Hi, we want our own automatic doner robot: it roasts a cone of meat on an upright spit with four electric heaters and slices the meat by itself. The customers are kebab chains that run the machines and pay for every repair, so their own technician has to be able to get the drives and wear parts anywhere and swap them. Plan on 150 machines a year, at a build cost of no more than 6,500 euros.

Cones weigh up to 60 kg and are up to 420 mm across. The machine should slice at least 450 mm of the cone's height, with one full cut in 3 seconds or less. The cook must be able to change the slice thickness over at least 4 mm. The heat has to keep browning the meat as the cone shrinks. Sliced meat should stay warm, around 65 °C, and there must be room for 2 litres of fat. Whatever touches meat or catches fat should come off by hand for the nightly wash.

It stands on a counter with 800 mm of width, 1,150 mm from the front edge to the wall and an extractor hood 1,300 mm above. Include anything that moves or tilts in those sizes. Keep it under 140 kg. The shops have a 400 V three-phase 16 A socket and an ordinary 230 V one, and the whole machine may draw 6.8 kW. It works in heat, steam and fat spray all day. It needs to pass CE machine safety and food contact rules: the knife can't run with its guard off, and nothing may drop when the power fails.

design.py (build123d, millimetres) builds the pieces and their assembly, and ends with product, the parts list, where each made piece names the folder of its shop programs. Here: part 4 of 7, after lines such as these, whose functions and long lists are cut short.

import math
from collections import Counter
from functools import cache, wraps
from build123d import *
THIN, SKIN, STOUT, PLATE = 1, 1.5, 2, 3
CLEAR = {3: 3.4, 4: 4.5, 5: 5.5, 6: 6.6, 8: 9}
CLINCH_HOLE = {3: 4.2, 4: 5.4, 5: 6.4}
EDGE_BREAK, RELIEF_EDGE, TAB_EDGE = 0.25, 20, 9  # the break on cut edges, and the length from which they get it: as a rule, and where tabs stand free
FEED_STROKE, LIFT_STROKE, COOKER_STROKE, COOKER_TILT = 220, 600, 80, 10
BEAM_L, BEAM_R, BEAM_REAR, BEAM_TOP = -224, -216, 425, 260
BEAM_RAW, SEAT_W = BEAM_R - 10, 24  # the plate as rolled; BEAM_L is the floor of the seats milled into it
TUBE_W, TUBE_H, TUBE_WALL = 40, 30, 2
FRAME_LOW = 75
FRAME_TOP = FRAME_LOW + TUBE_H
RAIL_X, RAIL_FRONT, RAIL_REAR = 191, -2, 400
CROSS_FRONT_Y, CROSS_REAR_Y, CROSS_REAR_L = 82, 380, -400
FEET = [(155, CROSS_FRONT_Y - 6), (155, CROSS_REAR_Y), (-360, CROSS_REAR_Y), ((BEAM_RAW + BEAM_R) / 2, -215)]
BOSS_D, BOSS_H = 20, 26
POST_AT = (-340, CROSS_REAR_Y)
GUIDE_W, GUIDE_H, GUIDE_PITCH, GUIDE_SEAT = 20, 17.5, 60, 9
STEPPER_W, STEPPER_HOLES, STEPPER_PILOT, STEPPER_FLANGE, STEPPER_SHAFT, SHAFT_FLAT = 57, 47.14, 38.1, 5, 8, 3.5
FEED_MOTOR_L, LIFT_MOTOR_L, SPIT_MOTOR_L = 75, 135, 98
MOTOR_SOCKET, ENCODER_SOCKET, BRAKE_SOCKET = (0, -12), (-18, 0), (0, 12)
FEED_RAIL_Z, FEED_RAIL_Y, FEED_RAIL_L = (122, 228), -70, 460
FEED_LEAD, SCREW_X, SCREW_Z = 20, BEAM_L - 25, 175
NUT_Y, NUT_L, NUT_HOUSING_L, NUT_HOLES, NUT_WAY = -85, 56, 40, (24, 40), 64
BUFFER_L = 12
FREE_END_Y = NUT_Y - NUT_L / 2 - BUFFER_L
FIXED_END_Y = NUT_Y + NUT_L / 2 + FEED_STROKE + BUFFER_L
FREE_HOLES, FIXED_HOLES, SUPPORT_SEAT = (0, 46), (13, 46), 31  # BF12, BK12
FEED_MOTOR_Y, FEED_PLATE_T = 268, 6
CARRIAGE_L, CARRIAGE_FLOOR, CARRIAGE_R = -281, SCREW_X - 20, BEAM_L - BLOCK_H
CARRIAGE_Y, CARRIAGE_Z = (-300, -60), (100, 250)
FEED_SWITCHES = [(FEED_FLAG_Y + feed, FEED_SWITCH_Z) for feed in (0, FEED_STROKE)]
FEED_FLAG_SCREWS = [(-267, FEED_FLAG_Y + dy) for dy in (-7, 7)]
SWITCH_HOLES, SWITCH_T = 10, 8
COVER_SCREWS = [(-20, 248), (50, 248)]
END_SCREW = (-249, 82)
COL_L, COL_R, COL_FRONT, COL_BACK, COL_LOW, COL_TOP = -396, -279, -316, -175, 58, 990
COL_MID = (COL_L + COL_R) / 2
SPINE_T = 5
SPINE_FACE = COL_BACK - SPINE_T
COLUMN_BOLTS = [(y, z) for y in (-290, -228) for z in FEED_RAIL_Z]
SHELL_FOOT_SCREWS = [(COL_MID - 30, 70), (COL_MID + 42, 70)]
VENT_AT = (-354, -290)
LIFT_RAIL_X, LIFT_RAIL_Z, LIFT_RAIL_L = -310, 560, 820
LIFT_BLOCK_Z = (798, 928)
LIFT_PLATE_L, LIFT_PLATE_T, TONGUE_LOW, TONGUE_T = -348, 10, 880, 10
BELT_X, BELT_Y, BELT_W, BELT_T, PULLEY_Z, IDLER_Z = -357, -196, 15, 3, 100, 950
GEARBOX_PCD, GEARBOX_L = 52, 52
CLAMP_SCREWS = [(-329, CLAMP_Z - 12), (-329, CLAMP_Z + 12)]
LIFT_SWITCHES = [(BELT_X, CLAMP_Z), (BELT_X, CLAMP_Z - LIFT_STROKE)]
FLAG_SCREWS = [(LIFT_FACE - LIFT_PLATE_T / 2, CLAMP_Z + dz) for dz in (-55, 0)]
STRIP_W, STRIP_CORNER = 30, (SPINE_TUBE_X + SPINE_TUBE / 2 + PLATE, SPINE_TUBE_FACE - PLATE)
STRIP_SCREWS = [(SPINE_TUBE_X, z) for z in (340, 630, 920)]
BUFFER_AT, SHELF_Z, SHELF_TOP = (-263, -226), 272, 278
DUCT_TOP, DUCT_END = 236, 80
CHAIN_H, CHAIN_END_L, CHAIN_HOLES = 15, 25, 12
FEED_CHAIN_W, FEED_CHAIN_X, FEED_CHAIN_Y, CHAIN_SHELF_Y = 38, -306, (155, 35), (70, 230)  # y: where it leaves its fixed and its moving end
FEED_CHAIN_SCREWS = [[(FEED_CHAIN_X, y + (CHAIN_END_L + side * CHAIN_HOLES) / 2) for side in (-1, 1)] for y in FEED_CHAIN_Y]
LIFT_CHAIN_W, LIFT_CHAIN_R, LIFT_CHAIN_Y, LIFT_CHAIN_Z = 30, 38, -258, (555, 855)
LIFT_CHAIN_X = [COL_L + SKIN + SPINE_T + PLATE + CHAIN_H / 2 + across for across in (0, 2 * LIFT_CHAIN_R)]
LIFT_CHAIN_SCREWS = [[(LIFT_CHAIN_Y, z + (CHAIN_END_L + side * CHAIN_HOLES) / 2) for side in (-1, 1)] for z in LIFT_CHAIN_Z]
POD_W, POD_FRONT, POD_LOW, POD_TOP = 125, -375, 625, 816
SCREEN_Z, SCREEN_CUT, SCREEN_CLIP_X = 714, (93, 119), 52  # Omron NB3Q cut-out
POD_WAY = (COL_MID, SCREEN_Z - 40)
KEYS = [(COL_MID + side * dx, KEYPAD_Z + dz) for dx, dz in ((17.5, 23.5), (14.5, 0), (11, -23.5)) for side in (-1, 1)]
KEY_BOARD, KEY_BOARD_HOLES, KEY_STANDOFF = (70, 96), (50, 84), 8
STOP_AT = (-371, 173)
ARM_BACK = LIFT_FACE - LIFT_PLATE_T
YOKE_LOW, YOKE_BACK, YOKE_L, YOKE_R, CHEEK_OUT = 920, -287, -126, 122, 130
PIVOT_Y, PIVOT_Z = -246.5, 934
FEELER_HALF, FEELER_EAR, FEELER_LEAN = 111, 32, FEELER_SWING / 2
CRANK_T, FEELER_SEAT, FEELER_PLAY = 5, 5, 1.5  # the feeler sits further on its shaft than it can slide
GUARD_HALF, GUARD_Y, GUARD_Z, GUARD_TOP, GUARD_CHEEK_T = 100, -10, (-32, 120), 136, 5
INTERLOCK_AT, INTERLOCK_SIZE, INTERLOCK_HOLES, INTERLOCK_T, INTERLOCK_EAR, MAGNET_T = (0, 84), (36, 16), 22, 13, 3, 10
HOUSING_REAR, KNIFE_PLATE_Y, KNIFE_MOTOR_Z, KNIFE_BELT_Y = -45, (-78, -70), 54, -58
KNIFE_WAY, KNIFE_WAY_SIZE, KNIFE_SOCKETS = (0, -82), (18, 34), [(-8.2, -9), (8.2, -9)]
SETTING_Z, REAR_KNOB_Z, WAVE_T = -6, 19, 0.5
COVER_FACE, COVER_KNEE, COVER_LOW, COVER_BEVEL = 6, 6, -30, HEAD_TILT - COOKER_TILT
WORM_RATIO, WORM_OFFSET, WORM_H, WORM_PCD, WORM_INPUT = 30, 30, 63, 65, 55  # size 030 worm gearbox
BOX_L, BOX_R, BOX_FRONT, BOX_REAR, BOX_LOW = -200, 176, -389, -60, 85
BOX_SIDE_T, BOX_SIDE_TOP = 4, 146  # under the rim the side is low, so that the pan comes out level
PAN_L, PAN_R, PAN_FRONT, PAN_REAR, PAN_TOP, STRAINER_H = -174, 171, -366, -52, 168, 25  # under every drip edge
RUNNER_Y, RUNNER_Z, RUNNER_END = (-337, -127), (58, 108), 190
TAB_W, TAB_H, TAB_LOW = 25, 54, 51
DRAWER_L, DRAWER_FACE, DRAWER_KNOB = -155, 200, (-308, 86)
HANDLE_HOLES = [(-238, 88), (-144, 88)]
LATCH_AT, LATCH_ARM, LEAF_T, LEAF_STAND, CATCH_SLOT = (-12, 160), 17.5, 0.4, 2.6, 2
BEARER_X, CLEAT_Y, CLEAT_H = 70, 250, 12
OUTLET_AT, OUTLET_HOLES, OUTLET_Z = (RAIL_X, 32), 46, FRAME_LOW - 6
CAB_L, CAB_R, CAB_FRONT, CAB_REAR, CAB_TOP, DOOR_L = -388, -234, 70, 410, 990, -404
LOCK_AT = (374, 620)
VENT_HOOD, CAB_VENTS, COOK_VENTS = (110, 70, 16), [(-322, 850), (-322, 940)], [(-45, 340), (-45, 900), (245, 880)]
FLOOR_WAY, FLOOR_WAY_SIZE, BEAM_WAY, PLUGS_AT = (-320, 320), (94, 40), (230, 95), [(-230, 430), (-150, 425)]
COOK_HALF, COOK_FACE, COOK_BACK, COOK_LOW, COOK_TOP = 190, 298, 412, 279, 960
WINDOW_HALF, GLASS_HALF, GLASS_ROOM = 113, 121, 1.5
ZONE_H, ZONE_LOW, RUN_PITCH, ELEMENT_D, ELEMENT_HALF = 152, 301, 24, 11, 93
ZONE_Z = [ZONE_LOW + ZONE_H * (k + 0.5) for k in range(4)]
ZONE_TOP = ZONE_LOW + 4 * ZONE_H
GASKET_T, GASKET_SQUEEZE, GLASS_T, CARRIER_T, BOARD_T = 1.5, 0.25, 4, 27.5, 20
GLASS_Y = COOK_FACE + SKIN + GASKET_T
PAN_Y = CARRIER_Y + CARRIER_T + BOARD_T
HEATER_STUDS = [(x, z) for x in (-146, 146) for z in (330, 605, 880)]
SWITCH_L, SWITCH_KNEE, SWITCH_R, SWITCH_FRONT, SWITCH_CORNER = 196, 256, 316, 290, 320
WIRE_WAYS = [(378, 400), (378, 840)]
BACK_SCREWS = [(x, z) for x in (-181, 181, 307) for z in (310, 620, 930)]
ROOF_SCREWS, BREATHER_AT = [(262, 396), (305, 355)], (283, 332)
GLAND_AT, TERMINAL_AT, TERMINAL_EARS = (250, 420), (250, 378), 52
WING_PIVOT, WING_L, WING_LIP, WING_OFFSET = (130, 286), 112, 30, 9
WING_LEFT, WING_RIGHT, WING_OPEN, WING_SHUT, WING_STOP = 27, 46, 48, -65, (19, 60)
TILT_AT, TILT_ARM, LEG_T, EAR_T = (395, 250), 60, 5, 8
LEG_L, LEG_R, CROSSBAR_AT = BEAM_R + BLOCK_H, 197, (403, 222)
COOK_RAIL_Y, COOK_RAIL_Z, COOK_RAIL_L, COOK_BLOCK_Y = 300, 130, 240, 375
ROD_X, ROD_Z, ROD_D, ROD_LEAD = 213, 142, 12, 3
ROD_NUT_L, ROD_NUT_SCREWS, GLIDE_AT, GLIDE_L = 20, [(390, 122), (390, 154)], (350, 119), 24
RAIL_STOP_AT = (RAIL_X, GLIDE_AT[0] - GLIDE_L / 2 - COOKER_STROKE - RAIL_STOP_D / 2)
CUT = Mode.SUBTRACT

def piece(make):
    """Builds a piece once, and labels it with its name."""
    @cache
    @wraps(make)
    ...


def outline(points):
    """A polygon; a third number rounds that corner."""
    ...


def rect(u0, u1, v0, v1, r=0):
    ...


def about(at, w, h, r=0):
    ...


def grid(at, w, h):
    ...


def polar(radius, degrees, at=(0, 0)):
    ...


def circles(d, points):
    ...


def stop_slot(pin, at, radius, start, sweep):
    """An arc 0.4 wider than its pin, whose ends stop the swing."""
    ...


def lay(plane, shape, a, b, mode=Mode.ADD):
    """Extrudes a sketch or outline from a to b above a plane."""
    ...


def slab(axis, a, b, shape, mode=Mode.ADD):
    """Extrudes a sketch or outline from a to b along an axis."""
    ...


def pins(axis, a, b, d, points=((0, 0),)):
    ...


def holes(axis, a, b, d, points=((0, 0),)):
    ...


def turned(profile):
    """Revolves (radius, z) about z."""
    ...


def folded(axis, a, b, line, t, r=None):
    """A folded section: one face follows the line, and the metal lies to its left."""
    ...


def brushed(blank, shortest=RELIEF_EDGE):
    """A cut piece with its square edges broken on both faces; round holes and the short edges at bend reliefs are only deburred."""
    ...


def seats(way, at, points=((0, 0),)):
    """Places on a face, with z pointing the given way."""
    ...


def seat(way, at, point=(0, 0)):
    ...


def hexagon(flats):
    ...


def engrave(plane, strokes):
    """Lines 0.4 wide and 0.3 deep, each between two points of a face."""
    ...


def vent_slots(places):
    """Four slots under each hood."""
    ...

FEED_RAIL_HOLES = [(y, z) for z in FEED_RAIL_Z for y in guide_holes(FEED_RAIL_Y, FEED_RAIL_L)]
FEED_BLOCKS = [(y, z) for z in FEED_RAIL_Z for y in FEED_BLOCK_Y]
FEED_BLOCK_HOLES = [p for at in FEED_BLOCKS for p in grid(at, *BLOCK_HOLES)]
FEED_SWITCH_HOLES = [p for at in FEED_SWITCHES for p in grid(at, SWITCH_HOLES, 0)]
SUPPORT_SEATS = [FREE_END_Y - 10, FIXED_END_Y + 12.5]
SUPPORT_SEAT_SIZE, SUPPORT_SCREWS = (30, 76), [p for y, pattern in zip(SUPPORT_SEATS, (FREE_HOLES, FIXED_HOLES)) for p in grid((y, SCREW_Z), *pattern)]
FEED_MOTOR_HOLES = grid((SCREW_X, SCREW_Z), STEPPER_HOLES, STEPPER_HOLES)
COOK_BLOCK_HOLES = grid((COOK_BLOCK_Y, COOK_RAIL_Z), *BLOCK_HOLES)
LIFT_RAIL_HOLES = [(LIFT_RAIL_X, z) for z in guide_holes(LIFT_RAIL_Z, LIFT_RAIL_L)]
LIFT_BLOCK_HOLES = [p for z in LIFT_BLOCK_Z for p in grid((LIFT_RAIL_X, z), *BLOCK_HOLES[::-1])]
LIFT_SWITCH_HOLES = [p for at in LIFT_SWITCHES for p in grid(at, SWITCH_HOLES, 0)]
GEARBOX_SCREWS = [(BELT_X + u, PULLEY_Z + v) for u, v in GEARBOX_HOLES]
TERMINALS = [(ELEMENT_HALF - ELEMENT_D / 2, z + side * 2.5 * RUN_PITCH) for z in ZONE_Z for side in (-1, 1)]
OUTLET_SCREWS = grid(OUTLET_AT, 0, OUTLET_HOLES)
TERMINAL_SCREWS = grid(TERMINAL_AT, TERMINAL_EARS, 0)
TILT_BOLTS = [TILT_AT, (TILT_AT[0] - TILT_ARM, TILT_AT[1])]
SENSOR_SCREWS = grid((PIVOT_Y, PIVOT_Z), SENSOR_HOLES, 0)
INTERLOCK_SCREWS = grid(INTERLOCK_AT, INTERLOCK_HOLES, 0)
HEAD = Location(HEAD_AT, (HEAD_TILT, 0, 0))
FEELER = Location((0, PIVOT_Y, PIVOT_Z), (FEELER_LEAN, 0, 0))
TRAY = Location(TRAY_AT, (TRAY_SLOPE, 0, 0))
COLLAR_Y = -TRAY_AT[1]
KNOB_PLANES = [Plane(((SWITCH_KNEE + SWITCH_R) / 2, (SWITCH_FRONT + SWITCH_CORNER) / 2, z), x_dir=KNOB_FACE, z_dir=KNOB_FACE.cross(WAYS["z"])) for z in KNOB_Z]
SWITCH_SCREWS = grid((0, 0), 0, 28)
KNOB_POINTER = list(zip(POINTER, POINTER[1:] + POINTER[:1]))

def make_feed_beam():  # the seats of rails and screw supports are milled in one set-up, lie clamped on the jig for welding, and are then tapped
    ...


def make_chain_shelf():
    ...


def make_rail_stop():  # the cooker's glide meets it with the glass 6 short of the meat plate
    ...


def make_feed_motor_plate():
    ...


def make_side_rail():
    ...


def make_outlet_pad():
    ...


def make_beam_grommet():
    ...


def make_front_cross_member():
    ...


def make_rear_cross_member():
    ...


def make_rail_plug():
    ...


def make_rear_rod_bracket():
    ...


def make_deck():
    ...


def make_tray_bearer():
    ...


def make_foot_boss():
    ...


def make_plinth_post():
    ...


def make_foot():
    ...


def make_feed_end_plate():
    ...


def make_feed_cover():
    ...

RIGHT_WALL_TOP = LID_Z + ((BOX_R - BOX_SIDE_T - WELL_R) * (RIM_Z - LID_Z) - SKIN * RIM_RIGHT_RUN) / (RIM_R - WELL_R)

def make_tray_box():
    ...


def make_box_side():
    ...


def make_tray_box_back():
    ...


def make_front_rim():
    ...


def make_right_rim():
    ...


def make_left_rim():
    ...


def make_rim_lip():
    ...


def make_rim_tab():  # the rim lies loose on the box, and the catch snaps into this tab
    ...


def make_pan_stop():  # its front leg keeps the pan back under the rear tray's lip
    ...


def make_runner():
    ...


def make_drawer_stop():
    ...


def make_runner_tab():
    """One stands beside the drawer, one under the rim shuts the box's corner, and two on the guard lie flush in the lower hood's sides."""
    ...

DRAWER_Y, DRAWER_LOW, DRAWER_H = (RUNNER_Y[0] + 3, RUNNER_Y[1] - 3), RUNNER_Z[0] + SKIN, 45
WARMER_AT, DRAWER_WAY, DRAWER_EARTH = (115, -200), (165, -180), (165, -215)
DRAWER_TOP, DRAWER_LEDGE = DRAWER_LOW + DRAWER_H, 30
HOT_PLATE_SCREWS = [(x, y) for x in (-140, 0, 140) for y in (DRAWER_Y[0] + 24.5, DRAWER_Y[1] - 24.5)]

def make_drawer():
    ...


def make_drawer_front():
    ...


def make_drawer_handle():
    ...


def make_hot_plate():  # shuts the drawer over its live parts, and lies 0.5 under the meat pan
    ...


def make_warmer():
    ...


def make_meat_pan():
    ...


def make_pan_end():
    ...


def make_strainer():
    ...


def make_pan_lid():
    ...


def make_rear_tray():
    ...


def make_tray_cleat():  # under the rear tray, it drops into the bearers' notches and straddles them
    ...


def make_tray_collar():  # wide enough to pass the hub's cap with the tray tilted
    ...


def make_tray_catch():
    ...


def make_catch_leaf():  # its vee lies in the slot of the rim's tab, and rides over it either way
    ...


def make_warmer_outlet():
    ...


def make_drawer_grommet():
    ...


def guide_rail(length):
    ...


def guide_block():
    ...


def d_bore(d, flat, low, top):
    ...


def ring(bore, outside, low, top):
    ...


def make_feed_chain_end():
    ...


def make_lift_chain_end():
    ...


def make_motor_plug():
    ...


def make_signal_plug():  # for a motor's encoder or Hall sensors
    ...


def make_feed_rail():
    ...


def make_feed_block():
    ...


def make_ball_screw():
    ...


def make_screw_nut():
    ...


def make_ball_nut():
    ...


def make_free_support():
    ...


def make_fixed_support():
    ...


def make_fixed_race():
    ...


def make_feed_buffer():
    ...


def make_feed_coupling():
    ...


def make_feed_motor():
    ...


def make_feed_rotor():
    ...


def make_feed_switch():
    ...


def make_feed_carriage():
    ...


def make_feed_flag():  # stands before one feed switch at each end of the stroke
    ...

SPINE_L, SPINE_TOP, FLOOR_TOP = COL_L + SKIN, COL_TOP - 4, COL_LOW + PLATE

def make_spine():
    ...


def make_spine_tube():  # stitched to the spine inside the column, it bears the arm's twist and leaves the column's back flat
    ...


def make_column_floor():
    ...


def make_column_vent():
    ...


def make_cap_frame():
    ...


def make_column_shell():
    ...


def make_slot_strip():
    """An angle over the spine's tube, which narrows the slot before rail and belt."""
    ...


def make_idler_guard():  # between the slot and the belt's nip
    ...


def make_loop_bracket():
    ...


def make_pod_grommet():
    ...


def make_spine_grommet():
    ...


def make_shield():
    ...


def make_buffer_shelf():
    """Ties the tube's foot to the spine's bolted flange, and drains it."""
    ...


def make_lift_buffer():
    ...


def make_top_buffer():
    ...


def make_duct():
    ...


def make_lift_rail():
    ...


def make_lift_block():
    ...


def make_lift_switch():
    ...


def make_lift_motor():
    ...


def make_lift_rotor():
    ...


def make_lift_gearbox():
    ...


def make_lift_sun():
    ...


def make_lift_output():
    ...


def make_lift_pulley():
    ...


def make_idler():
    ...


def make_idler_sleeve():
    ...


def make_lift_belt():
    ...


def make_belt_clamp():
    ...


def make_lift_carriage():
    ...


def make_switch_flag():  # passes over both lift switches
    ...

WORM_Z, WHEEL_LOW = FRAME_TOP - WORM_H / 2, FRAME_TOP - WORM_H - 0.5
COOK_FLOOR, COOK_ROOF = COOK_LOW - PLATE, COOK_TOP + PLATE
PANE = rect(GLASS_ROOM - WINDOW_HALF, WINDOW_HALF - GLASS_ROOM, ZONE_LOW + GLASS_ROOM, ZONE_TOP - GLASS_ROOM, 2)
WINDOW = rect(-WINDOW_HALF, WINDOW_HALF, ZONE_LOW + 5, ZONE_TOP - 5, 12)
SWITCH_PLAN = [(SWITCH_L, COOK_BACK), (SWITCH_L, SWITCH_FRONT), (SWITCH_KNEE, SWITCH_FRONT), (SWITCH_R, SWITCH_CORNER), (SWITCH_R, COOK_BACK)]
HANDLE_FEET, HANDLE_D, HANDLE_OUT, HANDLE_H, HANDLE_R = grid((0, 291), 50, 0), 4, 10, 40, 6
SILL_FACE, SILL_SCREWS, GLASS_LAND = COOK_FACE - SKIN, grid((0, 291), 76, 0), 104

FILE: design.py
def cooker_back_blank():
    with BuildPart() as part:
        slab("y", COOK_BACK, COOK_BACK + THIN, rect(-COOK_HALF, SWITCH_R, COOK_LOW, COOK_TOP, 3))
        holes("y", COOK_BACK, COOK_BACK + THIN, CLEAR[3], BACK_SCREWS + TERMINAL_SCREWS)
        holes("y", COOK_BACK, COOK_BACK + THIN, 20.3, [GLAND_AT])
        slab("y", COOK_BACK, COOK_BACK + THIN, vent_slots(COOK_VENTS), CUT)
    return part.part


@piece
def make_cooker_back():
    return brushed(cooker_back_blank())


@piece
def make_heater_terminal():
    with BuildPart() as part:
        slab("z", 0, 6, about((0, 0), TERMINAL_EARS + 10, 22, 3))
        slab("z", 0, 18, about((0, 0), 42, 22))
        holes("z", 0, 6, CLEAR[3], grid((0, 0), TERMINAL_EARS, 0))
    return part.part


@piece
def make_wing_stop():
    with BuildPart() as part:
        pins("z", 0, 20, 4)
    return part.part


@piece
def make_wing_nut():  # ISO 7042: it locks by its squeezed crown, which the heaters don't soften
    with BuildPart() as part:
        slab("z", 0, 5.5, hexagon(FLATS[6]))
        turned([(0, 5.5), (4.8, 5.5), (4, 8), (0, 8)])
        holes("z", 0, 8, 6)
    return part.part


@piece
def make_tilt_ear():
    y, z = TILT_AT
    with BuildPart() as part:
        slab("x", 0, EAR_T, [(y - TILT_ARM - 13, COOK_FLOOR), (y - TILT_ARM - 13, z - 12, 10), (y + 13, z - 12, 10), (y + 13, COOK_FLOOR)])
        holes("x", 0, EAR_T, 8, TILT_BOLTS)
    return part.part


def switch_housing_blank():
    with BuildPart() as part:
        folded("z", COOK_LOW, COOK_TOP, [*SWITCH_PLAN, (SWITCH_R - 18, COOK_BACK)], SKIN)
        for plane in KNOB_PLANES:
            lay(plane, circles(9, [(0, 0)]), -SKIN, 0, CUT)
            lay(plane, circles(CLEAR[4], SWITCH_SCREWS), -SKIN, 0, CUT)
            engrave(plane, KNOB_POINTER)
        holes("x", SWITCH_L, SWITCH_L + SKIN, 30.2, WIRE_WAYS)
        holes("y", COOK_BACK - SKIN, COOK_BACK, CLINCH_HOLE[3], BACK_SCREWS[6:])
    return part.part


@piece
def make_switch_housing():
    return brushed(switch_housing_blank())


@piece
def make_switch_roof():
    with BuildPart() as part:
        slab("z", COOK_TOP, COOK_TOP + STOUT, [(*p, 3) for p in SWITCH_PLAN])
        holes("z", COOK_TOP, COOK_TOP + STOUT, CLEAR[4], ROOF_SCREWS)
    return part.part


@piece
def make_switch_floor():
    with BuildPart() as part:
        slab("z", COOK_LOW - STOUT, COOK_LOW, [(*p, 3) for p in SWITCH_PLAN])
        holes("z", COOK_LOW - STOUT, COOK_LOW, 16.3, [BREATHER_AT])
    return part.part


@piece
def make_wire_way():
    with BuildPart() as part:
        ring(26, 30, COOK_HALF - 5, SWITCH_L + 5)
    return part.part


def glass_sill_blank():
    """Keeps the pane's foot. With its two screws out it comes away by the handle, and the pane swings out of the window."""
    with BuildPart() as part:
        slab("y", SILL_FACE, COOK_FACE, rect(-WINDOW_HALF - 4, WINDOW_HALF + 4, COOK_LOW + 4, ZONE_LOW + 17, 1))
        slab("y", SILL_FACE, COOK_FACE, WINDOW, CUT)
        holes("y", SILL_FACE, COOK_FACE, 4.2, HANDLE_FEET)
        holes("y", SILL_FACE, COOK_FACE, CLEAR[4], SILL_SCREWS)
    return part.part


@piece
def make_glass_sill():
    return brushed(glass_sill_blank())


@piece
def make_sill_bar():  # bears on the pane
    with BuildPart() as part:
        slab("x", -100, 100, rect(COOK_FACE, GLASS_Y, ZONE_LOW + 1, ZONE_LOW + 5))
    return part.part


@piece
def make_glass_handle():  # held only when the cooker is cold; it clears the meat plate at any stroke and tilt
    (a, z), (b, _) = HANDLE_FEET
    root, out, top = COOK_FACE, COOK_FACE - HANDLE_OUT, z + HANDLE_H
    with BuildPart() as part:
        with BuildLine() as middle:
            FilletPolyline((a, root, z), (a, out, z), (a, out, top), (b, out, top), (b, out, z), (b, root, z), radius=HANDLE_R)
        with BuildSketch(Plane((a, root, z), z_dir=(0, -1, 0))):
            Circle(HANDLE_D / 2)
        sweep(path=middle.wire())
    return part.part

@piece
def make_glass_gasket():
    with BuildPart() as part:
        slab("y", -GASKET_SQUEEZE, GASKET_T + GASKET_SQUEEZE, rect(-GLASS_HALF, GLASS_HALF, ZONE_LOW, ZONE_TOP))
        slab("y", -GASKET_SQUEEZE, GASKET_T + GASKET_SQUEEZE, rect(-GLASS_LAND, GLASS_LAND, ZONE_LOW + 7, ZONE_TOP - 7, 6), CUT)
    return part.part


@piece
def make_heater_glass():
    with BuildPart() as part:
        slab("y", GLASS_Y, GLASS_Y + GLASS_T, PANE)
    return part.part


@piece
def make_glass_bed():  # lies round the pane, and between its head and the cooker's face
    face, back = COOK_FACE + SKIN, GLASS_Y + GLASS_T - GASKET_SQUEEZE
    with BuildPart() as part:
        slab("y", face, back, rect(-GLASS_HALF - 0.2, GLASS_HALF + 0.2, ZONE_LOW, ZONE_TOP + 0.2, 3.5))
        slab("y", GLASS_Y, back, PANE, CUT)
        slab("y", face, GLASS_Y, rect(-WINDOW_HALF, WINDOW_HALF, ZONE_LOW, ZONE_TOP - 5), CUT)
    return part.part


ELEMENT_Y, TERMINAL_Y = 9, CARRIER_T + BOARD_T + 14
ZONE_TERMINALS = [(x, z - ZONE_Z[0]) for x, z in TERMINALS[:2]]


@piece
def make_heater_carrier():
    with BuildPart() as part:
        slab("y", 0, CARRIER_T, about((0, 0), 2 * GLASS_HALF, ZONE_H))
        slab("y", 0, ELEMENT_Y + ELEMENT_D / 2, about((0, 0), 2 * GLASS_LAND, ZONE_H), CUT)
        holes("y", 0, CARRIER_T, 6, ZONE_TERMINALS)
    return part.part


@piece
def make_heater_element():
    r = RUN_PITCH / 2
    turn = ELEMENT_HALF - ELEMENT_D / 2 - r
    runs = [RUN_PITCH * (2.5 - k) for k in range(6)]
    with BuildPart() as part:
        with BuildLine(Plane.XZ.offset(-ELEMENT_Y)) as middle:
            for k, z in enumerate(runs):
                Line((-turn, z), (ELEMENT_HALF if k in (0, 5) else turn, z))
            for k, z in enumerate(runs[:-1]):
                side = 1 if k % 2 else -1
                ThreePointArc((side * turn, z), (side * (turn + r), z - r), (side * turn, z - 2 * r))
        with BuildSketch(Plane((ELEMENT_HALF, ELEMENT_Y, runs[0]), z_dir=(1, 0, 0))):
            Circle(ELEMENT_D / 2)
        sweep(path=middle.wire())
        pins("y", ELEMENT_Y, TERMINAL_Y, 6, ZONE_TERMINALS)
    return part.part


@piece
def make_heater_insulation():
    with BuildPart() as part:
        slab("y", PAN_Y - BOARD_T, PAN_Y, rect(1 - GLASS_HALF, GLASS_HALF - 1, ZONE_LOW + 1, ZONE_TOP - 1))
        holes("y", PAN_Y - BOARD_T, PAN_Y, 6.2, TERMINALS)
    return part.part


@piece
def make_heater_pan():
    half, face, top = GLASS_HALF + 0.2, COOK_FACE + SKIN, ZONE_TOP + 0.2
    with BuildPart() as part:
        folded("z", ZONE_LOW + 2, top - 2, [(-158, face), (-half, face), (-half, PAN_Y), (half, PAN_Y), (half, face), (158, face)], THIN)
        folded("x", -60, 60, [(face + 0.5, top), (PAN_Y, top), (PAN_Y, ZONE_LOW), (face + 0.5, ZONE_LOW)], THIN)
        holes("y", face, face + THIN, CLEAR[4], HEATER_STUDS)
        holes("y", PAN_Y, PAN_Y + THIN, 14, TERMINALS)
    return part.part


def rotary_switch(w, depth):
    slab("z", -depth, -SKIN, about((0, 0), w, w, 4))
    holes("z", -14.05, 0, 6.05)
    holes("z", -12.05, -5.95, 12.1)
    holes("z", -9, 0, 4, SWITCH_SCREWS)


def switch_shaft():
    pins("z", -14, 16, 6)
    pins("z", -12, -6, 12)
    slab("z", 4, 16, rect(1.6, 4, -4, 4), CUT)


def switch_knob(d):
    turned([(0, 3), (d / 2 - 2, 3), (d / 2 - 2, 1), (d / 2, 1), (d / 2, 6, 1.5), (d / 2 - 8, 9), (0, 9)])
    slab("x", -6, 6, [(4 - d / 2, 6), (d / 2 - 6, 6), (d / 2 - 11, 22, 3), (7 - d / 2, 22, 3)])
    for turn in (*range(30, 76, 15), *range(105, 151, 15)):  # ticks
        with Locations(Location((*polar(d / 2 - 4, turn), 6.3), (0, 0, turn))):
            Box(4, 0.8, 3, align=(Align.CENTER, Align.CENTER, Align.MIN), mode=CUT)
    holes("z", 0, 4, 6)
    d_bore(6, 1.6, 4, 16)


@piece
def make_zone_switch():
    with BuildPart() as part:
        rotary_switch(40, 42)
    return part.part


@piece
def make_zone_shaft():
    with BuildPart() as part:
        switch_shaft()
    return part.part


@piece
def make_zone_knob():
    with BuildPart() as part:
        switch_knob(56)
    return part.part


@piece
def make_thermostat():
    with BuildPart() as part:
        rotary_switch(34, 30)
    return part.part


@piece
def make_thermostat_shaft():
    with BuildPart() as part:
        switch_shaft()
    return part.part


@piece
def make_thermostat_knob():
    with BuildPart() as part:
        switch_knob(42)
    return part.part


def wing():
    """The right wing, pointing to -y from its pivot, with a tab over the roof and one under the floor."""
    x, top, low, step, tab = -WING_OFFSET - SKIN, COOK_ROOF + SKIN, COOK_FLOOR - SKIN, 364, (-34, -10)
    lip, clear = polar(WING_LIP, 250, (x, -WING_L)), x + 2 * SKIN + 1
    with BuildPart() as part:
        folded("z", step, COOK_TOP - 1, [(x, 0), (x, -WING_L), lip, polar(12, 330, lip)], SKIN)
        slab("x", x, x + SKIN, rect(-82, 0, COOK_LOW + 1, step))
        folded("y", *tab, [(10, top), (x, top), (x, low), (10, low)], SKIN)
        slab("z", top - SKIN, top, circles(2 * WING_STOP[0] + 12, [(0, 0)]) & outline([(clear, -30), (30, -30), (30, 30), (-30, 30), (-30, 4), (clear, 4)]))
        slab("z", low, low + SKIN, [(clear, tab[1]), (10, tab[1]), (10, 8, 5), (clear, 8, 5)])
        holes("z", low, top, 6.2)
        slab("z", top - SKIN, top, stop_slot(4, (0, 0), WING_STOP[0], WING_STOP[1] - WING_OPEN, WING_OPEN - WING_SHUT), CUT)
    return part.part


@piece
def make_right_wing():
    return brushed(wing(), TAB_EDGE)


def left_wing_blank():
    with BuildPart() as part:
        add(mirror(wing(), Plane.YZ, mode=Mode.PRIVATE))
    return part.part


@piece
def make_left_wing():
    return brushed(left_wing_blank(), TAB_EDGE)


def cooker_leg(x, foot):
    y, z = TILT_AT
    slab("x", x, x + LEG_T, [*foot, (y + 24, 205, 30), (y + 24, z + 13, 12), (y - TILT_ARM + 14, z + 13, 6), (y - TILT_ARM + 10, z + 21, 5), (y - TILT_ARM - 13, z + 21, 8), (y - TILT_ARM - 13, z - 12, 8), (y - 6, z - 18, 10), (y - 4, 210, 10)])
    holes("x", x, x + LEG_T, 8.1, [TILT_AT])
    slab("x", x, x + LEG_T, stop_slot(8, TILT_AT, TILT_ARM, 180 - COOKER_TILT, COOKER_TILT), CUT)


@piece
def make_right_leg():
    with BuildPart() as part:
        cooker_leg(LEG_R, [(372, 165, 10), (372, 131, 4), (340, 131, 8), (340, FRAME_TOP + 3, 4), (RAIL_REAR - 1, FRAME_TOP + 3, 4), (RAIL_REAR - 1, 165, 10)])
        holes("x", LEG_R, LEG_R + LEG_T, CLEAR[5], [*ROD_NUT_SCREWS, GLIDE_AT])
    return part.part


@piece
def make_left_leg():
    with BuildPart() as part:
        cooker_leg(LEG_L, [(COOK_BLOCK_Y - 27, 156, 8), (COOK_BLOCK_Y - 27, FRAME_TOP + 1, 4), (COOK_BLOCK_Y + 27, FRAME_TOP + 1, 4), (COOK_BLOCK_Y + 27, 165, 10)])
        holes("x", LEG_L, LEG_L + LEG_T, CLEAR[5], COOK_BLOCK_HOLES)
    return part.part


@piece
def make_crossbar():
    with BuildPart() as part:
        pins("z", LEG_L + LEG_T, LEG_R, 16)
    return part.part


@piece
def make_leg_glide():
    with BuildPart() as part:
        y, z = GLIDE_AT
        slab("x", LEG_R - 15, LEG_R, [(y - GLIDE_L / 2, FRAME_TOP, 2), (y + GLIDE_L / 2, FRAME_TOP, 2), (y + GLIDE_L / 2, z + 12, 10), (y - GLIDE_L / 2, z + 12, 10)])
        holes("x", LEG_R - 15, LEG_R, 5, [GLIDE_AT])
    return part.part


@piece
def make_cooker_rail():
    with BuildPart() as part:
        guide_rail(COOK_RAIL_L)
    return part.part


@piece
def make_cooker_block():
    with BuildPart() as part:
        guide_block()
    return part.part


@piece
def make_cooker_rod():
    with BuildPart() as part:
        pins("z", RAIL_FRONT - 40, RAIL_REAR + 7, ROD_D)
    return part.part


@piece
def make_rod_nut():
    x = LEG_R + LEG_T
    with BuildPart() as part:
        slab("y", RAIL_REAR - ROD_NUT_L, RAIL_REAR, rect(x, x + 23, 113, 161, 3))
        holes("y", RAIL_REAR - ROD_NUT_L, RAIL_REAR, ROD_D + 0.05, [(ROD_X, ROD_Z)])
        holes("x", x, x + 9, 5, ROD_NUT_SCREWS)
    return part.part


@piece
def make_rod_collar():
    with BuildPart() as part:
        ring(ROD_D, 20, 0, 10)
        holes("x", 0, 10, 4, [(0, 5)])
    return part.part


@piece
def make_rod_knob():
    with BuildPart() as part:
        pins("z", 0, 32, 22)
        slab("z", 30, 48, [(*p, 5) for p in hexagon(44)])
        chamfer(part.edges().group_by(Axis.Z)[-1], 2)
        holes("z", 0, 30, ROD_D)
        holes("x", 0, 11, 4, [(0, 10)])
    return part.part


# Standard parts, by their use

# Set screws, and the screws of the knife unit, the carriages and the tilt pivots, go in with thread locker.
STANDARD = {
    "Foot nut": "ISO4035 M10", "End plate screw": "ISO7380 M5x10", "End plate nut": "ISO4032 M5", "Feed cover screw": "ISO7380 M4x8", "Catch screw": "ISO7380 M3x5",
    "Feed rail screw": "ISO4762 M5x16", "Support screw": "ISO4762 M6x40", "Feed motor screw": "ISO4762 M5x10", "Feed switch screw": "ISO7380 M3x14",
    "Feed block screw": "ISO4762 M5x25", "Ball nut screw": "ISO4762 M5x14", "Column bolt": "ISO4762 M6x16",
    "Lift rail screw": "ISO4762 M5x14", "Lift gearbox screw": "ISO4762 M5x12", "Lift motor screw": "ISO4762 M5x12", "Idler bolt": "ISO4762 M8x40", "Idler nut": "ISO4032 M8",
    "Lift switch screw": "ISO7380 M3x12", "Lift block screw": "ISO4762 M5x10", "Belt clamp screw": "ISO4762 M4x20", "Tongue screw": "ISO4762 M6x20",
    "Flag screw": "ISO7380 M4x10", "Strip screw": "ISO7380 M4x8", "Shell foot nut": "CLINCH M4", "Hatch screw": "ISO7380 M4x6", "Hatch nut": "CLINCH M4", "Device nut": "CLINCH M4",
    "Shell side screw": "ISO7380 M4x6", "Shell foot screw": "ISO7380 M4x8", "Lip screw": "ISO7380 M4x6", "Cap screw": "ISO7380 M4x6", "Cap bolt": "ISO4017 M6x20",
    "Column fan screw": "ISO7380 M4x20", "Pod screw": "ISO7380 M4x6", "Key standoff": "STANDOFF M3x8", "Key board screw": "ISO7380 M3x6",
    "Sensor screw": "ISO7380 M3x6", "Spring post": "ISO4762 M3x12", "Spring post nut": "ISO4032 M3", "Crank screw": "ISO4026 M3x5", "Deflector screw": "ISO7380 M3x5",
    "Slide screw": "ISO10642 M4x12", "Guide screw": "ISO4762 M5x12", "Thickness nut screw": "ISO4762 M4x35", "Thickness clip": "DIN6799 4", "Guard screw": "ISO10642 M4x10",
    "Knife motor screw": "ISO4762 M4x16", "Hood back screw": "ISO7380 M3x8", "Hood side screw": "ISO7380 M4x6", "Hood nut": "CLINCH M5",
    "Hood peg": "ISO7380 M5x6", "Feed flag screw": "ISO7380 M4x10", "Cable guard screw": "ISO7380 M3x14", "Sill screw": "ISO7380 M4x6", "Sill nut": "CLINCH M4",
    "Shelf chain screw": "ISO7380 M3x8", "Duct chain screw": "ISO7380 M3x5", "Lift chain screw": "ISO7380 M3x6", "Hot plate screw": "ISO10642 M3x8", "Hot plate nut": "CLINCH M3",
    "Spit housing screw": "ISO4762 M6x20", "Spit motor screw": "ISO4762 M5x12", "Spit end screw": "ISO4762 M6x12", "Hub screw": "ISO4026 M6x12", "Hub cap screw": "ISO4026 M4x4",
    "Drive ball": "BALL 10", "Centre ball": "BALL 8", "Top arm bolt": "ISO4762 M8x20",
    "Plinth screw": "ISO4762 M5x12", "Plinth tie screw": "ISO4762 M5x10", "Post screw": "ISO4762 M6x12", "Spacer screw": "ISO7380 M5x8", "Panel screw": "ISO7380 M5x8", "Device screw": "ISO7380 M4x8",
    "Board standoff": "STANDOFF M3x10", "Board screw": "ISO7380 M3x6", "Cabinet fan screw": "ISO7380 M4x20", "Earth bar screw": "ISO7380 M5x10",
    "Earth screw": "ISO7380 M5x10", "Earth nut": "ISO4032 M5", "Door earth screw": "ISO7380 M4x8", "Door earth nut": "ISO4032 M4", "Outlet screw": "ISO7380 M4x8",
    "Handle screw": "ISO7380 M6x10", "Thermostat screw": "ISO7380 M4x8", "Drawer earth screw": "ISO7380 M4x6", "Drawer earth nut": "ISO4032 M4",
    "Cooker rail screw": "ISO4762 M5x16", "Leg screw": "ISO4762 M5x12", "Glide screw": "ISO7380 M5x16", "Rod nut screw": "ISO4762 M5x12", "Bracket screw": "ISO7380 M5x10",
    "Tilt pivot": "ISO4762 M8x12", "Tilt clamp": "ISO4762 M8x12", "Heater stud": "STUD M4x8", "Heater nut": "ISO4032 M4", "Zone switch screw": "ISO7380 M4x8",
    "Back screw": "ISO7380 M3x5", "Back nut": "CLINCH M3", "Terminal screw": "ISO7380 M3x10", "Terminal nut": "ISO4032 M3", "Roof screw": "ISO7380 M4x8", "Roof nut": "ISO4032 M4",
    "Wing bolt": "ISO7380 M6x16", "Wing washer": "DIN137 M6",
    "Screen screw": "ISO4762 M4x20", "Vent nut": "ISO4035 M12", "Lock screw": "ISO7380 M4x6", "Rod knob screw": "ISO4026 M4x5",
    "Lift pulley screw": "ISO4026 M4x5", "Spindle pulley screw": "ISO4026 M4x5", "Motor pulley screw": "ISO4026 M4x5", "Collar screw": "ISO4026 M4x4",
}
SOCKET_KEY = {3: 2, 4: 2.5, 5: 3, 6: 4, 8: 5}
FLATS = {3: 5.5, 4: 7, 5: 8, 6: 10, 8: 13, 10: 16, 12: 18}
CAP_HEAD = {3: 5.5, 4: 7, 5: 8.5, 6: 10, 8: 13}
CLINCH_BODY = {3: (6.3, 1.5), 4: (7.9, 2), 5: (8.7, 2)}
NUT_H = {("ISO4032", 3): 2.4, ("ISO4032", 4): 3.2, ("ISO4032", 5): 4.7, ("ISO4032", 8): 6.8, ("ISO4035", 10): 5, ("ISO4035", 12): 6}


@cache
def make_standard(name):
    """A screw, nut, washer or ball, to the sizes of its standard."""
    kind, size = STANDARD[name].split()
    d, length = [*map(int, size.lstrip("M").split("x")), 0][:2]
    r = d / 2
    shank = [(0, -length), (r - 0.4, -length), (r, 0.4 - length)]
    with BuildPart() as part:
        if kind == "ISO4762":
            turned([*shank, (r, 0), (CAP_HEAD[d] / 2, 0), (CAP_HEAD[d] / 2, 0.9 * d), (0.45 * CAP_HEAD[d], d), (0, d)])
            slab("z", 0.45 * d, d, hexagon(SOCKET_KEY[d] + 0.5), CUT)
        elif kind == "ISO7380":
            head = 5.25 if d == 6 else 0.95 * d
            turned([*shank, (r, 0), (head, 0), (head, 0.08 * d), (0.75 * head, 0.35 * d), (0.42 * head, 0.55 * d), (0, 0.55 * d)])
            slab("z", 0.15 * d, d, hexagon(SOCKET_KEY[d]), CUT)
        elif kind == "ISO10642":
            turned([*shank, (r, -0.62 * d), (1.12 * d, 0), (0, 0)])
            slab("z", -0.4 * d, 0, hexagon(SOCKET_KEY[d]), CUT)
        elif kind == "ISO4017":
            turned([*shank, (r, 0), (0, 0)])
            slab("z", 0, round(0.66 * d, 1), hexagon(FLATS[d]))
        elif kind == "ISO4026":
            turned([*shank, (r, 0), (0, 0)])
            slab("z", -0.45 * d, 0, hexagon(r), CUT)
        elif (kind, d) in NUT_H:
            slab("z", 0, NUT_H[kind, d], hexagon(FLATS[d]))
            holes("z", 0, NUT_H[kind, d], d)
        elif kind == "STUD":
            pins("z", 0, length, d)
        elif kind == "STANDOFF":
            ring(d, CLINCH_HOLE[d], 0, length)
        elif kind == "CLINCH":
            ring(d, CLINCH_BODY[d][0], 0, CLINCH_BODY[d][1])
            ring(d, CLINCH_HOLE[d], -0.9, 0)
        elif kind == "DIN137":
            ring(6.4, 12, 0, WAVE_T)
        elif kind == "DIN6799":
            ring(d, 9, 0, 0.7)
            slab("z", 0, 0.7, rect(0, 5, -1.65, 1.65), CUT)
        elif kind == "BALL":
            Sphere(r)
    part.part.label = name
    return part.part


@piece
def make_spit_washer():
    with BuildPart() as part:
        ring(6.4, 18, 0, 1.6)
    return part.part


def gland_nut(d):
    slab("z", 0, 5, hexagon(d + 4))
    holes("z", 0, 5, d)


@piece
def make_mains_gland_nut():
    with BuildPart() as part:
        gland_nut(16)
    return part.part


@piece
def make_heater_gland_nut():
    with BuildPart() as part:
        gland_nut(20)
    return part.part


@piece
def make_breather_nut():
    with BuildPart() as part:
        gland_nut(16)
    return part.part


if __name__ == "__main__":
    HOME, UPRIGHT = Location(), Rot(0, 0, 90)
    feed_axis, feed_motor_at = (SCREW_X, SCREW_Z), seat("-y", FEED_MOTOR_Y, (SCREW_X, SCREW_Z))
    lift_gearbox_at, lift_motor_at = seat("-y", COL_BACK, (BELT_X, PULLEY_Z)), seat("-y", COL_BACK + GEARBOX_L, (BELT_X, PULLEY_Z))
    idler_at, spit_motor_at = seat("-y", BELT_Y, (BELT_X, IDLER_Z)), seat("+x", -WORM_INPUT, (WORM_OFFSET, WORM_Z))
    knife_motor_at = HEAD * seat("+y", KNIFE_PLATE_Y[0], (0, KNIFE_MOTOR_Z))
    screen_at, stop_at, keys = seat("-y", POD_FRONT, (COL_MID, SCREEN_Z)), seat("-y", COL_FRONT, STOP_AT), seats("-y", COL_FRONT + KEY_STANDOFF, KEYS)
    pivot = (PIVOT_Y, PIVOT_Z)
    sensor_at, pull_at = seat("+x", YOKE_L, pivot), seat("+x", CHEEK_OUT, pivot)
    thermostat_at, lock_at = seat("+x", DRAWER_FACE, DRAWER_KNOB), seat("-x", DOOR_L, LOCK_AT)
    cab_inside, wing_top, wing_low = CAB_FRONT + SKIN, COOK_ROOF + SKIN, COOK_FLOOR - SKIN
    feed_plug, feed_encoder = (feed_motor_at * at for at in seats("-z", -FEED_MOTOR_L, [MOTOR_SOCKET, ENCODER_SOCKET]))
    lift_plug, lift_encoder, brake_plug = (lift_motor_at * at for at in seats("-z", -LIFT_MOTOR_L, [MOTOR_SOCKET, ENCODER_SOCKET, BRAKE_SOCKET]))
    spit_plug, spit_encoder = (spit_motor_at * at for at in seats("-z", -SPIT_MOTOR_L, [MOTOR_SOCKET, ENCODER_SOCKET]))
    sensor_screws = seats("+x", YOKE_L + 2, SENSOR_SCREWS) + [HEAD * at for at in seats("-y", GUARD_Y - INTERLOCK_EAR, INTERLOCK_SCREWS) + seats("+y", COVER_FACE, INTERLOCK_SCREWS)]
    knife_plug, knife_hall = (knife_motor_at * at for at in seats("+y", 28.5, KNIFE_SOCKETS))
    crank_at, chain_side = FEELER * Pos(-FEELER_HALF - STOUT - CRANK_T / 2, 0, 0), (LIFT_CHAIN_X[0] - CHAIN_H / 2, LIFT_CHAIN_X[1] + CHAIN_H / 2)
    pod_side, guard_inside = POD_W / 2 - SKIN / 2, GUARD_HALF - SKIN - GUARD_CHEEK_T

    assembly = Compound(children=[
        HOME * make_feed_beam(),  # Feed beam-1
        HOME * make_feed_motor_plate(),  # Feed motor plate-1
        HOME * make_side_rail(),  # Side rail-1
        HOME * make_outlet_pad(),  # Outlet pad-1
        seat("+x", BEAM_RAW, BEAM_WAY) * make_beam_grommet(),  # Beam grommet-1
        HOME * make_front_cross_member(),  # Front cross member-1
        HOME * make_rear_cross_member(),  # Rear cross member-1
        seat("-y", RAIL_FRONT, (RAIL_X, FRAME_LOW + TUBE_H / 2)) * make_rail_plug(),  # Rail plug-1
        seat("+x", CROSS_REAR_L, (CROSS_REAR_Y, FRAME_LOW + TUBE_H / 2)) * make_rail_plug(),  # Rail plug-2
        Pos(*RAIL_STOP_AT, FRAME_TOP) * make_rail_stop(),  # Rail stop-1
        HOME * make_chain_shelf(),  # Chain shelf-1
        HOME * make_rear_rod_bracket(),  # Rear rod bracket-1
        HOME * make_deck(),  # Deck-1
        *[Pos(x, 0, 0) * make_tray_bearer() for x in (-BEARER_X, BEARER_X)],  # Tray bearer
        *[at * make_foot_boss() for at in seats("+z", FRAME_LOW - BOSS_H, FEET)],  # Foot boss
        Pos(*POST_AT, FRAME_TOP) * make_plinth_post(),  # Plinth post-1
        *[at * make_foot() for at in seats("+z", 0, FEET)],  # Foot
        *[at * make_standard("Foot nut") for at in seats("-z", FRAME_LOW - BOSS_H, FEET)],  # Foot nut
        HOME * make_feed_end_plate(),  # Feed end plate-1
        seat("-y", COL_FRONT, END_SCREW) * make_standard("End plate screw"),  # End plate screw-1
        seat("+y", COL_FRONT + SKIN, END_SCREW) * make_standard("End plate nut"),  # End plate nut-1
        HOME * make_feed_cover(),  # Feed cover-1
        *[at * make_standard("Feed cover screw") for at in seats("+x", BEAM_R + SKIN, COVER_SCREWS)],  # Feed cover screw

        HOME * make_tray_box(),  # Tray box-1
        HOME * make_box_side(),  # Box side-1
        HOME * make_tray_box_back(),  # Tray box back-1
        HOME * make_front_rim(),  # Front rim-1
        HOME * make_right_rim(),  # Right rim-1
        HOME * make_left_rim(),  # Left rim-1
        HOME * make_rim_lip(),  # Rim lip-1
        HOME * make_rim_tab(),  # Rim tab-1
        HOME * make_pan_stop(),  # Pan stop-1
        Pos(0, RUNNER_Y[0], 0) * make_runner(),  # Runner-1
        Location((0, RUNNER_Y[1], sum(RUNNER_Z)), (180, 0, 0)) * make_runner(),  # Runner-2
        HOME * make_drawer_stop(),  # Drawer stop-1
        Pos(RUNNER_END - SKIN, RUNNER_Y[0], TAB_LOW) * make_runner_tab(),  # Runner tab-1
        Location((BOX_R - BOX_SIDE_T, BOX_FRONT + STOUT, RIGHT_WALL_TOP), (-90, 0, 0)) * Pos(0, TAB_W, 0) * make_runner_tab(),  # Runner tab-2
        seat("-y", BOX_FRONT, LATCH_AT) * make_tray_catch(),  # Tray catch-1
        seat("-y", BOX_FRONT, LATCH_AT) * make_catch_leaf(),  # Catch leaf-1
        *[at * make_standard("Catch screw") for at in seats("+y", BOX_FRONT + SKIN, grid(LATCH_AT, 10, 0))],  # Catch screw
        HOME * make_meat_pan(),  # Meat pan-1
        *[Pos(x, 0, 0) * make_pan_end() for x in (PAN_L, PAN_R - THIN)],  # Pan end
        HOME * make_strainer(),  # Strainer-1
        HOME * make_pan_lid(),  # Pan lid-1
        TRAY * make_rear_tray(),  # Rear tray-1
        TRAY * make_tray_cleat(),  # Tray cleat-1
        TRAY * Pos(0, COLLAR_Y, THIN) * make_tray_collar(),  # Tray collar-1
        HOME * make_drawer(),  # Drawer-1
        HOME * make_drawer_front(),  # Drawer front-1
        HOME * make_drawer_handle(),  # Drawer handle-1
        *[at * make_standard("Handle screw") for at in seats("-x", DRAWER_FACE - SKIN, HANDLE_HOLES)],  # Handle screw
        HOME * make_warmer(),  # Warmer-1
        HOME * make_hot_plate(),  # Hot plate-1
        *[at * make_standard("Hot plate nut") for at in seats("-z", DRAWER_TOP - THIN, HOT_PLATE_SCREWS)],  # Hot plate nut
        *[at * make_standard("Hot plate screw") for at in seats("+z", DRAWER_TOP + PLATE - 0.05, HOT_PLATE_SCREWS)],  # Hot plate screw
        Pos(*DRAWER_WAY, DRAWER_LOW) * make_drawer_grommet(),  # Drawer grommet-1
        seat("-z", DRAWER_LOW, DRAWER_EARTH) * make_standard("Drawer earth screw"),  # Drawer earth screw-1
        seat("+z", DRAWER_LOW + THIN, DRAWER_EARTH) * make_standard("Drawer earth nut"),  # Drawer earth nut-1
        thermostat_at * make_thermostat(),  # Thermostat-1
        thermostat_at * make_thermostat_shaft(),  # Thermostat shaft-1
        thermostat_at * make_thermostat_knob(),  # Thermostat knob-1
        *[at * make_standard("Thermostat screw") for at in seats("+x", DRAWER_FACE, grid(DRAWER_KNOB, 0, 28))],  # Thermostat screw
        seat("-z", OUTLET_Z, OUTLET_AT) * make_warmer_outlet(),  # Warmer outlet-1
        *[at * make_standard("Outlet screw") for at in seats("-z", OUTLET_Z - 3, OUTLET_SCREWS)],  # Outlet screw

        *[at * make_feed_rail() for at in seats("-x", BEAM_L, [(FEED_RAIL_Y, z) for z in FEED_RAIL_Z])],  # Feed rail
        *[at * make_standard("Feed rail screw") for at in seats("-x", BEAM_L - GUIDE_SEAT, FEED_RAIL_HOLES)],  # Feed rail screw
        *[at * make_feed_block() for at in seats("-x", BEAM_L, FEED_BLOCKS)],  # Feed block
        seat("+y", 0, feed_axis) * make_ball_screw(),  # Ball screw-1
        seat("+y", FIXED_END_Y + 25, feed_axis) * make_screw_nut(),  # Screw nut-1
        Pos(SCREW_X, NUT_Y, SCREW_Z) * make_ball_nut(),  # Ball nut-1
        seat("-x", BEAM_L, (SUPPORT_SEATS[0], SCREW_Z)) * make_free_support(),  # Free support-1
        seat("-x", BEAM_L, (SUPPORT_SEATS[1], SCREW_Z)) * make_fixed_support(),  # Fixed support-1
        seat("+y", 0, feed_axis) * make_fixed_race(),  # Fixed race-1
        *[at * make_standard("Support screw") for at in seats("-x", BEAM_L - SUPPORT_SEAT, SUPPORT_SCREWS)],  # Support screw
        *[seat("+y", y, feed_axis) * make_feed_buffer() for y in (FREE_END_Y, FIXED_END_Y - BUFFER_L)],  # Feed buffer
        seat("+y", FEED_MOTOR_Y - 38, feed_axis) * make_feed_coupling(),  # Feed coupling-1
        feed_motor_at * make_feed_motor(),  # Feed motor-1
        feed_motor_at * make_feed_rotor(),  # Feed rotor-1
        *[at * make_standard("Feed motor screw") for at in seats("+y", FEED_MOTOR_Y + STEPPER_FLANGE, FEED_MOTOR_HOLES)],  # Feed motor screw
        *[at * make_feed_switch() for at in seats("-x", BEAM_RAW, FEED_SWITCHES)],  # Feed switch
        *[at * make_standard("Feed switch screw") for at in seats("-x", BEAM_RAW - SWITCH_T, FEED_SWITCH_HOLES)],  # Feed switch screw
        HOME * make_feed_carriage(),  # Feed carriage-1
        HOME * make_feed_flag(),  # Feed flag-1
        *[at * make_standard("Feed flag screw") for at in seats("-z", CARRIAGE_Z[0] - STOUT, FEED_FLAG_SCREWS)],  # Feed flag screw
        seat("+z", FRAME_LOW, (FEED_CHAIN_X, FEED_CHAIN_Y[0] + CHAIN_END_L / 2)) * UPRIGHT * make_feed_chain_end(),  # Feed chain end-1
        seat("-z", DUCT_TOP - SKIN, (FEED_CHAIN_X, FEED_CHAIN_Y[1] + CHAIN_END_L / 2)) * UPRIGHT * make_feed_chain_end(),  # Feed chain end-2
        *[at * make_standard("Shelf chain screw") for at in seats("-z", FRAME_LOW - 4, FEED_CHAIN_SCREWS[0])],  # Shelf chain screw
        *[at * make_standard("Duct chain screw") for at in seats("+z", DUCT_TOP, FEED_CHAIN_SCREWS[1])],  # Duct chain screw
        *[at * make_motor_plug() for at in (feed_plug, lift_plug, brake_plug, spit_plug, knife_plug)],  # Motor plug
        *[at * make_signal_plug() for at in (feed_encoder, lift_encoder, spit_encoder, knife_hall)],  # Signal plug
        *[at * make_standard("Feed block screw") for at in seats("-x", CARRIAGE_L + 8, FEED_BLOCK_HOLES)],  # Feed block screw
        *[at * make_standard("Ball nut screw") for at in seats("-x", CARRIAGE_L + 5.5, grid((NUT_Y, SCREW_Z), *NUT_HOLES))],  # Ball nut screw

        HOME * make_spine(),  # Spine-1
        HOME * make_spine_tube(),  # Spine tube-1
        HOME * make_column_floor(),  # Column floor-1
        HOME * make_cap_frame(),  # Cap frame-1
        HOME * make_shield(),  # Shield-1

        HOME * make_buffer_shelf(),  # Buffer shelf-1
        HOME * make_duct(),  # Duct-1
        *[at * make_standard("Column bolt") for at in seats("-x", CARRIAGE_L - SPINE_T, COLUMN_BOLTS)],  # Column bolt
        seat("-z", COL_LOW, VENT_AT) * make_column_vent(),  # Column vent-1
        seat("+z", FLOOR_TOP, VENT_AT) * make_standard("Vent nut"),  # Vent nut-1
        Pos(*STRIP_CORNER, 0) * UPRIGHT * make_slot_strip(),  # Slot strip-1
        *[at * make_standard("Strip screw") for at in seats("-y", STRIP_CORNER[1], STRIP_SCREWS)],  # Strip screw
        HOME * make_spine_grommet(),  # Spine grommet-1
        HOME * make_idler_guard(),  # Idler guard-1
        HOME * make_loop_bracket(),  # Loop bracket-1
        seat("+x", chain_side[0], (LIFT_CHAIN_Y, LIFT_CHAIN_Z[0] + CHAIN_END_L / 2)) * UPRIGHT * make_lift_chain_end(),  # Lift chain end-1
        seat("-x", chain_side[1], (LIFT_CHAIN_Y, LIFT_CHAIN_Z[1] + CHAIN_END_L / 2)) * UPRIGHT * make_lift_chain_end(),  # Lift chain end-2
        *[at * make_standard("Lift chain screw") for at in seats("-x", chain_side[0] - PLATE, LIFT_CHAIN_SCREWS[0]) + seats("+x", chain_side[1] + PLATE, LIFT_CHAIN_SCREWS[1])],  # Lift chain screw
        Pos(*BUFFER_AT, SHELF_TOP) * make_lift_buffer(),  # Lift buffer-1
        HOME * make_top_buffer(),  # Top buffer-1
        seat("-y", SPINE_FACE, (LIFT_RAIL_X, LIFT_RAIL_Z)) * UPRIGHT * make_lift_rail(),  # Lift rail-1
        *[at * make_standard("Lift rail screw") for at in seats("-y", SPINE_FACE - GUIDE_SEAT, LIFT_RAIL_HOLES)],  # Lift rail screw
        *[seat("-y", SPINE_FACE, (LIFT_RAIL_X, z)) * UPRIGHT * make_lift_block() for z in LIFT_BLOCK_Z],  # Lift block
        lift_gearbox_at * make_lift_gearbox(),  # Lift gearbox-1
        lift_gearbox_at * make_lift_sun(),  # Lift sun-1
        lift_gearbox_at * make_lift_output(),  # Lift output-1
        *[at * make_standard("Lift gearbox screw") for at in seats("-y", SPINE_FACE, GEARBOX_SCREWS)],  # Lift gearbox screw
        lift_motor_at * make_lift_motor(),  # Lift motor-1
        lift_motor_at * make_lift_rotor(),  # Lift rotor-1
        *[lift_motor_at * at * make_standard("Lift motor screw") for at in seats("-z", -STEPPER_FLANGE, grid((0, 0), STEPPER_HOLES, STEPPER_HOLES))],  # Lift motor screw
        seat("-y", BELT_Y, (BELT_X, PULLEY_Z)) * make_lift_pulley(),  # Lift pulley-1
        seat("+x", BELT_X + 14, (BELT_Y - BELT_W / 2 - 5.5, PULLEY_Z)) * make_standard("Lift pulley screw"),  # Lift pulley screw-1
        idler_at * make_idler(),  # Idler-1
        idler_at * make_idler_sleeve(),  # Idler sleeve-1
        idler_at * Pos(0, 0, 11) * make_standard("Idler bolt"),  # Idler bolt-1
        seat("+y", COL_BACK, (BELT_X, IDLER_Z)) * make_standard("Idler nut"),  # Idler nut-1
        Pos(BELT_X, BELT_Y, PULLEY_Z) * make_lift_belt(),  # Lift belt-1
        *[at * make_lift_switch() for at in seats("-y", SPINE_FACE, LIFT_SWITCHES)],  # Lift switch
        *[at * make_standard("Lift switch screw") for at in seats("-y", SPINE_FACE - SWITCH_T, LIFT_SWITCH_HOLES)],  # Lift switch screw
        HOME * make_belt_clamp(),  # Belt clamp-1
        HOME * make_lift_carriage(),  # Lift carriage-1
        *[at * make_standard("Lift block screw") for at in seats("-y", ARM_BACK + 5.5, LIFT_BLOCK_HOLES)],  # Lift block screw
        *[at * make_standard("Belt clamp screw") for at in seats("-y", ARM_BACK, CLAMP_SCREWS)],  # Belt clamp screw
        HOME * make_switch_flag(),  # Switch flag-1
        *[at * make_standard("Flag screw") for at in seats("-x", LIFT_PLATE_L - STOUT, FLAG_SCREWS)],  # Flag screw
        HOME * make_column_shell(),  # Column shell-1
        seat("+y", COL_FRONT, POD_WAY) * make_pod_grommet(),  # Pod grommet-1
        *[at * make_standard("Shell foot nut") for at in seats("+y", COL_FRONT + SKIN + PLATE, SHELL_FOOT_SCREWS)],  # Shell foot nut
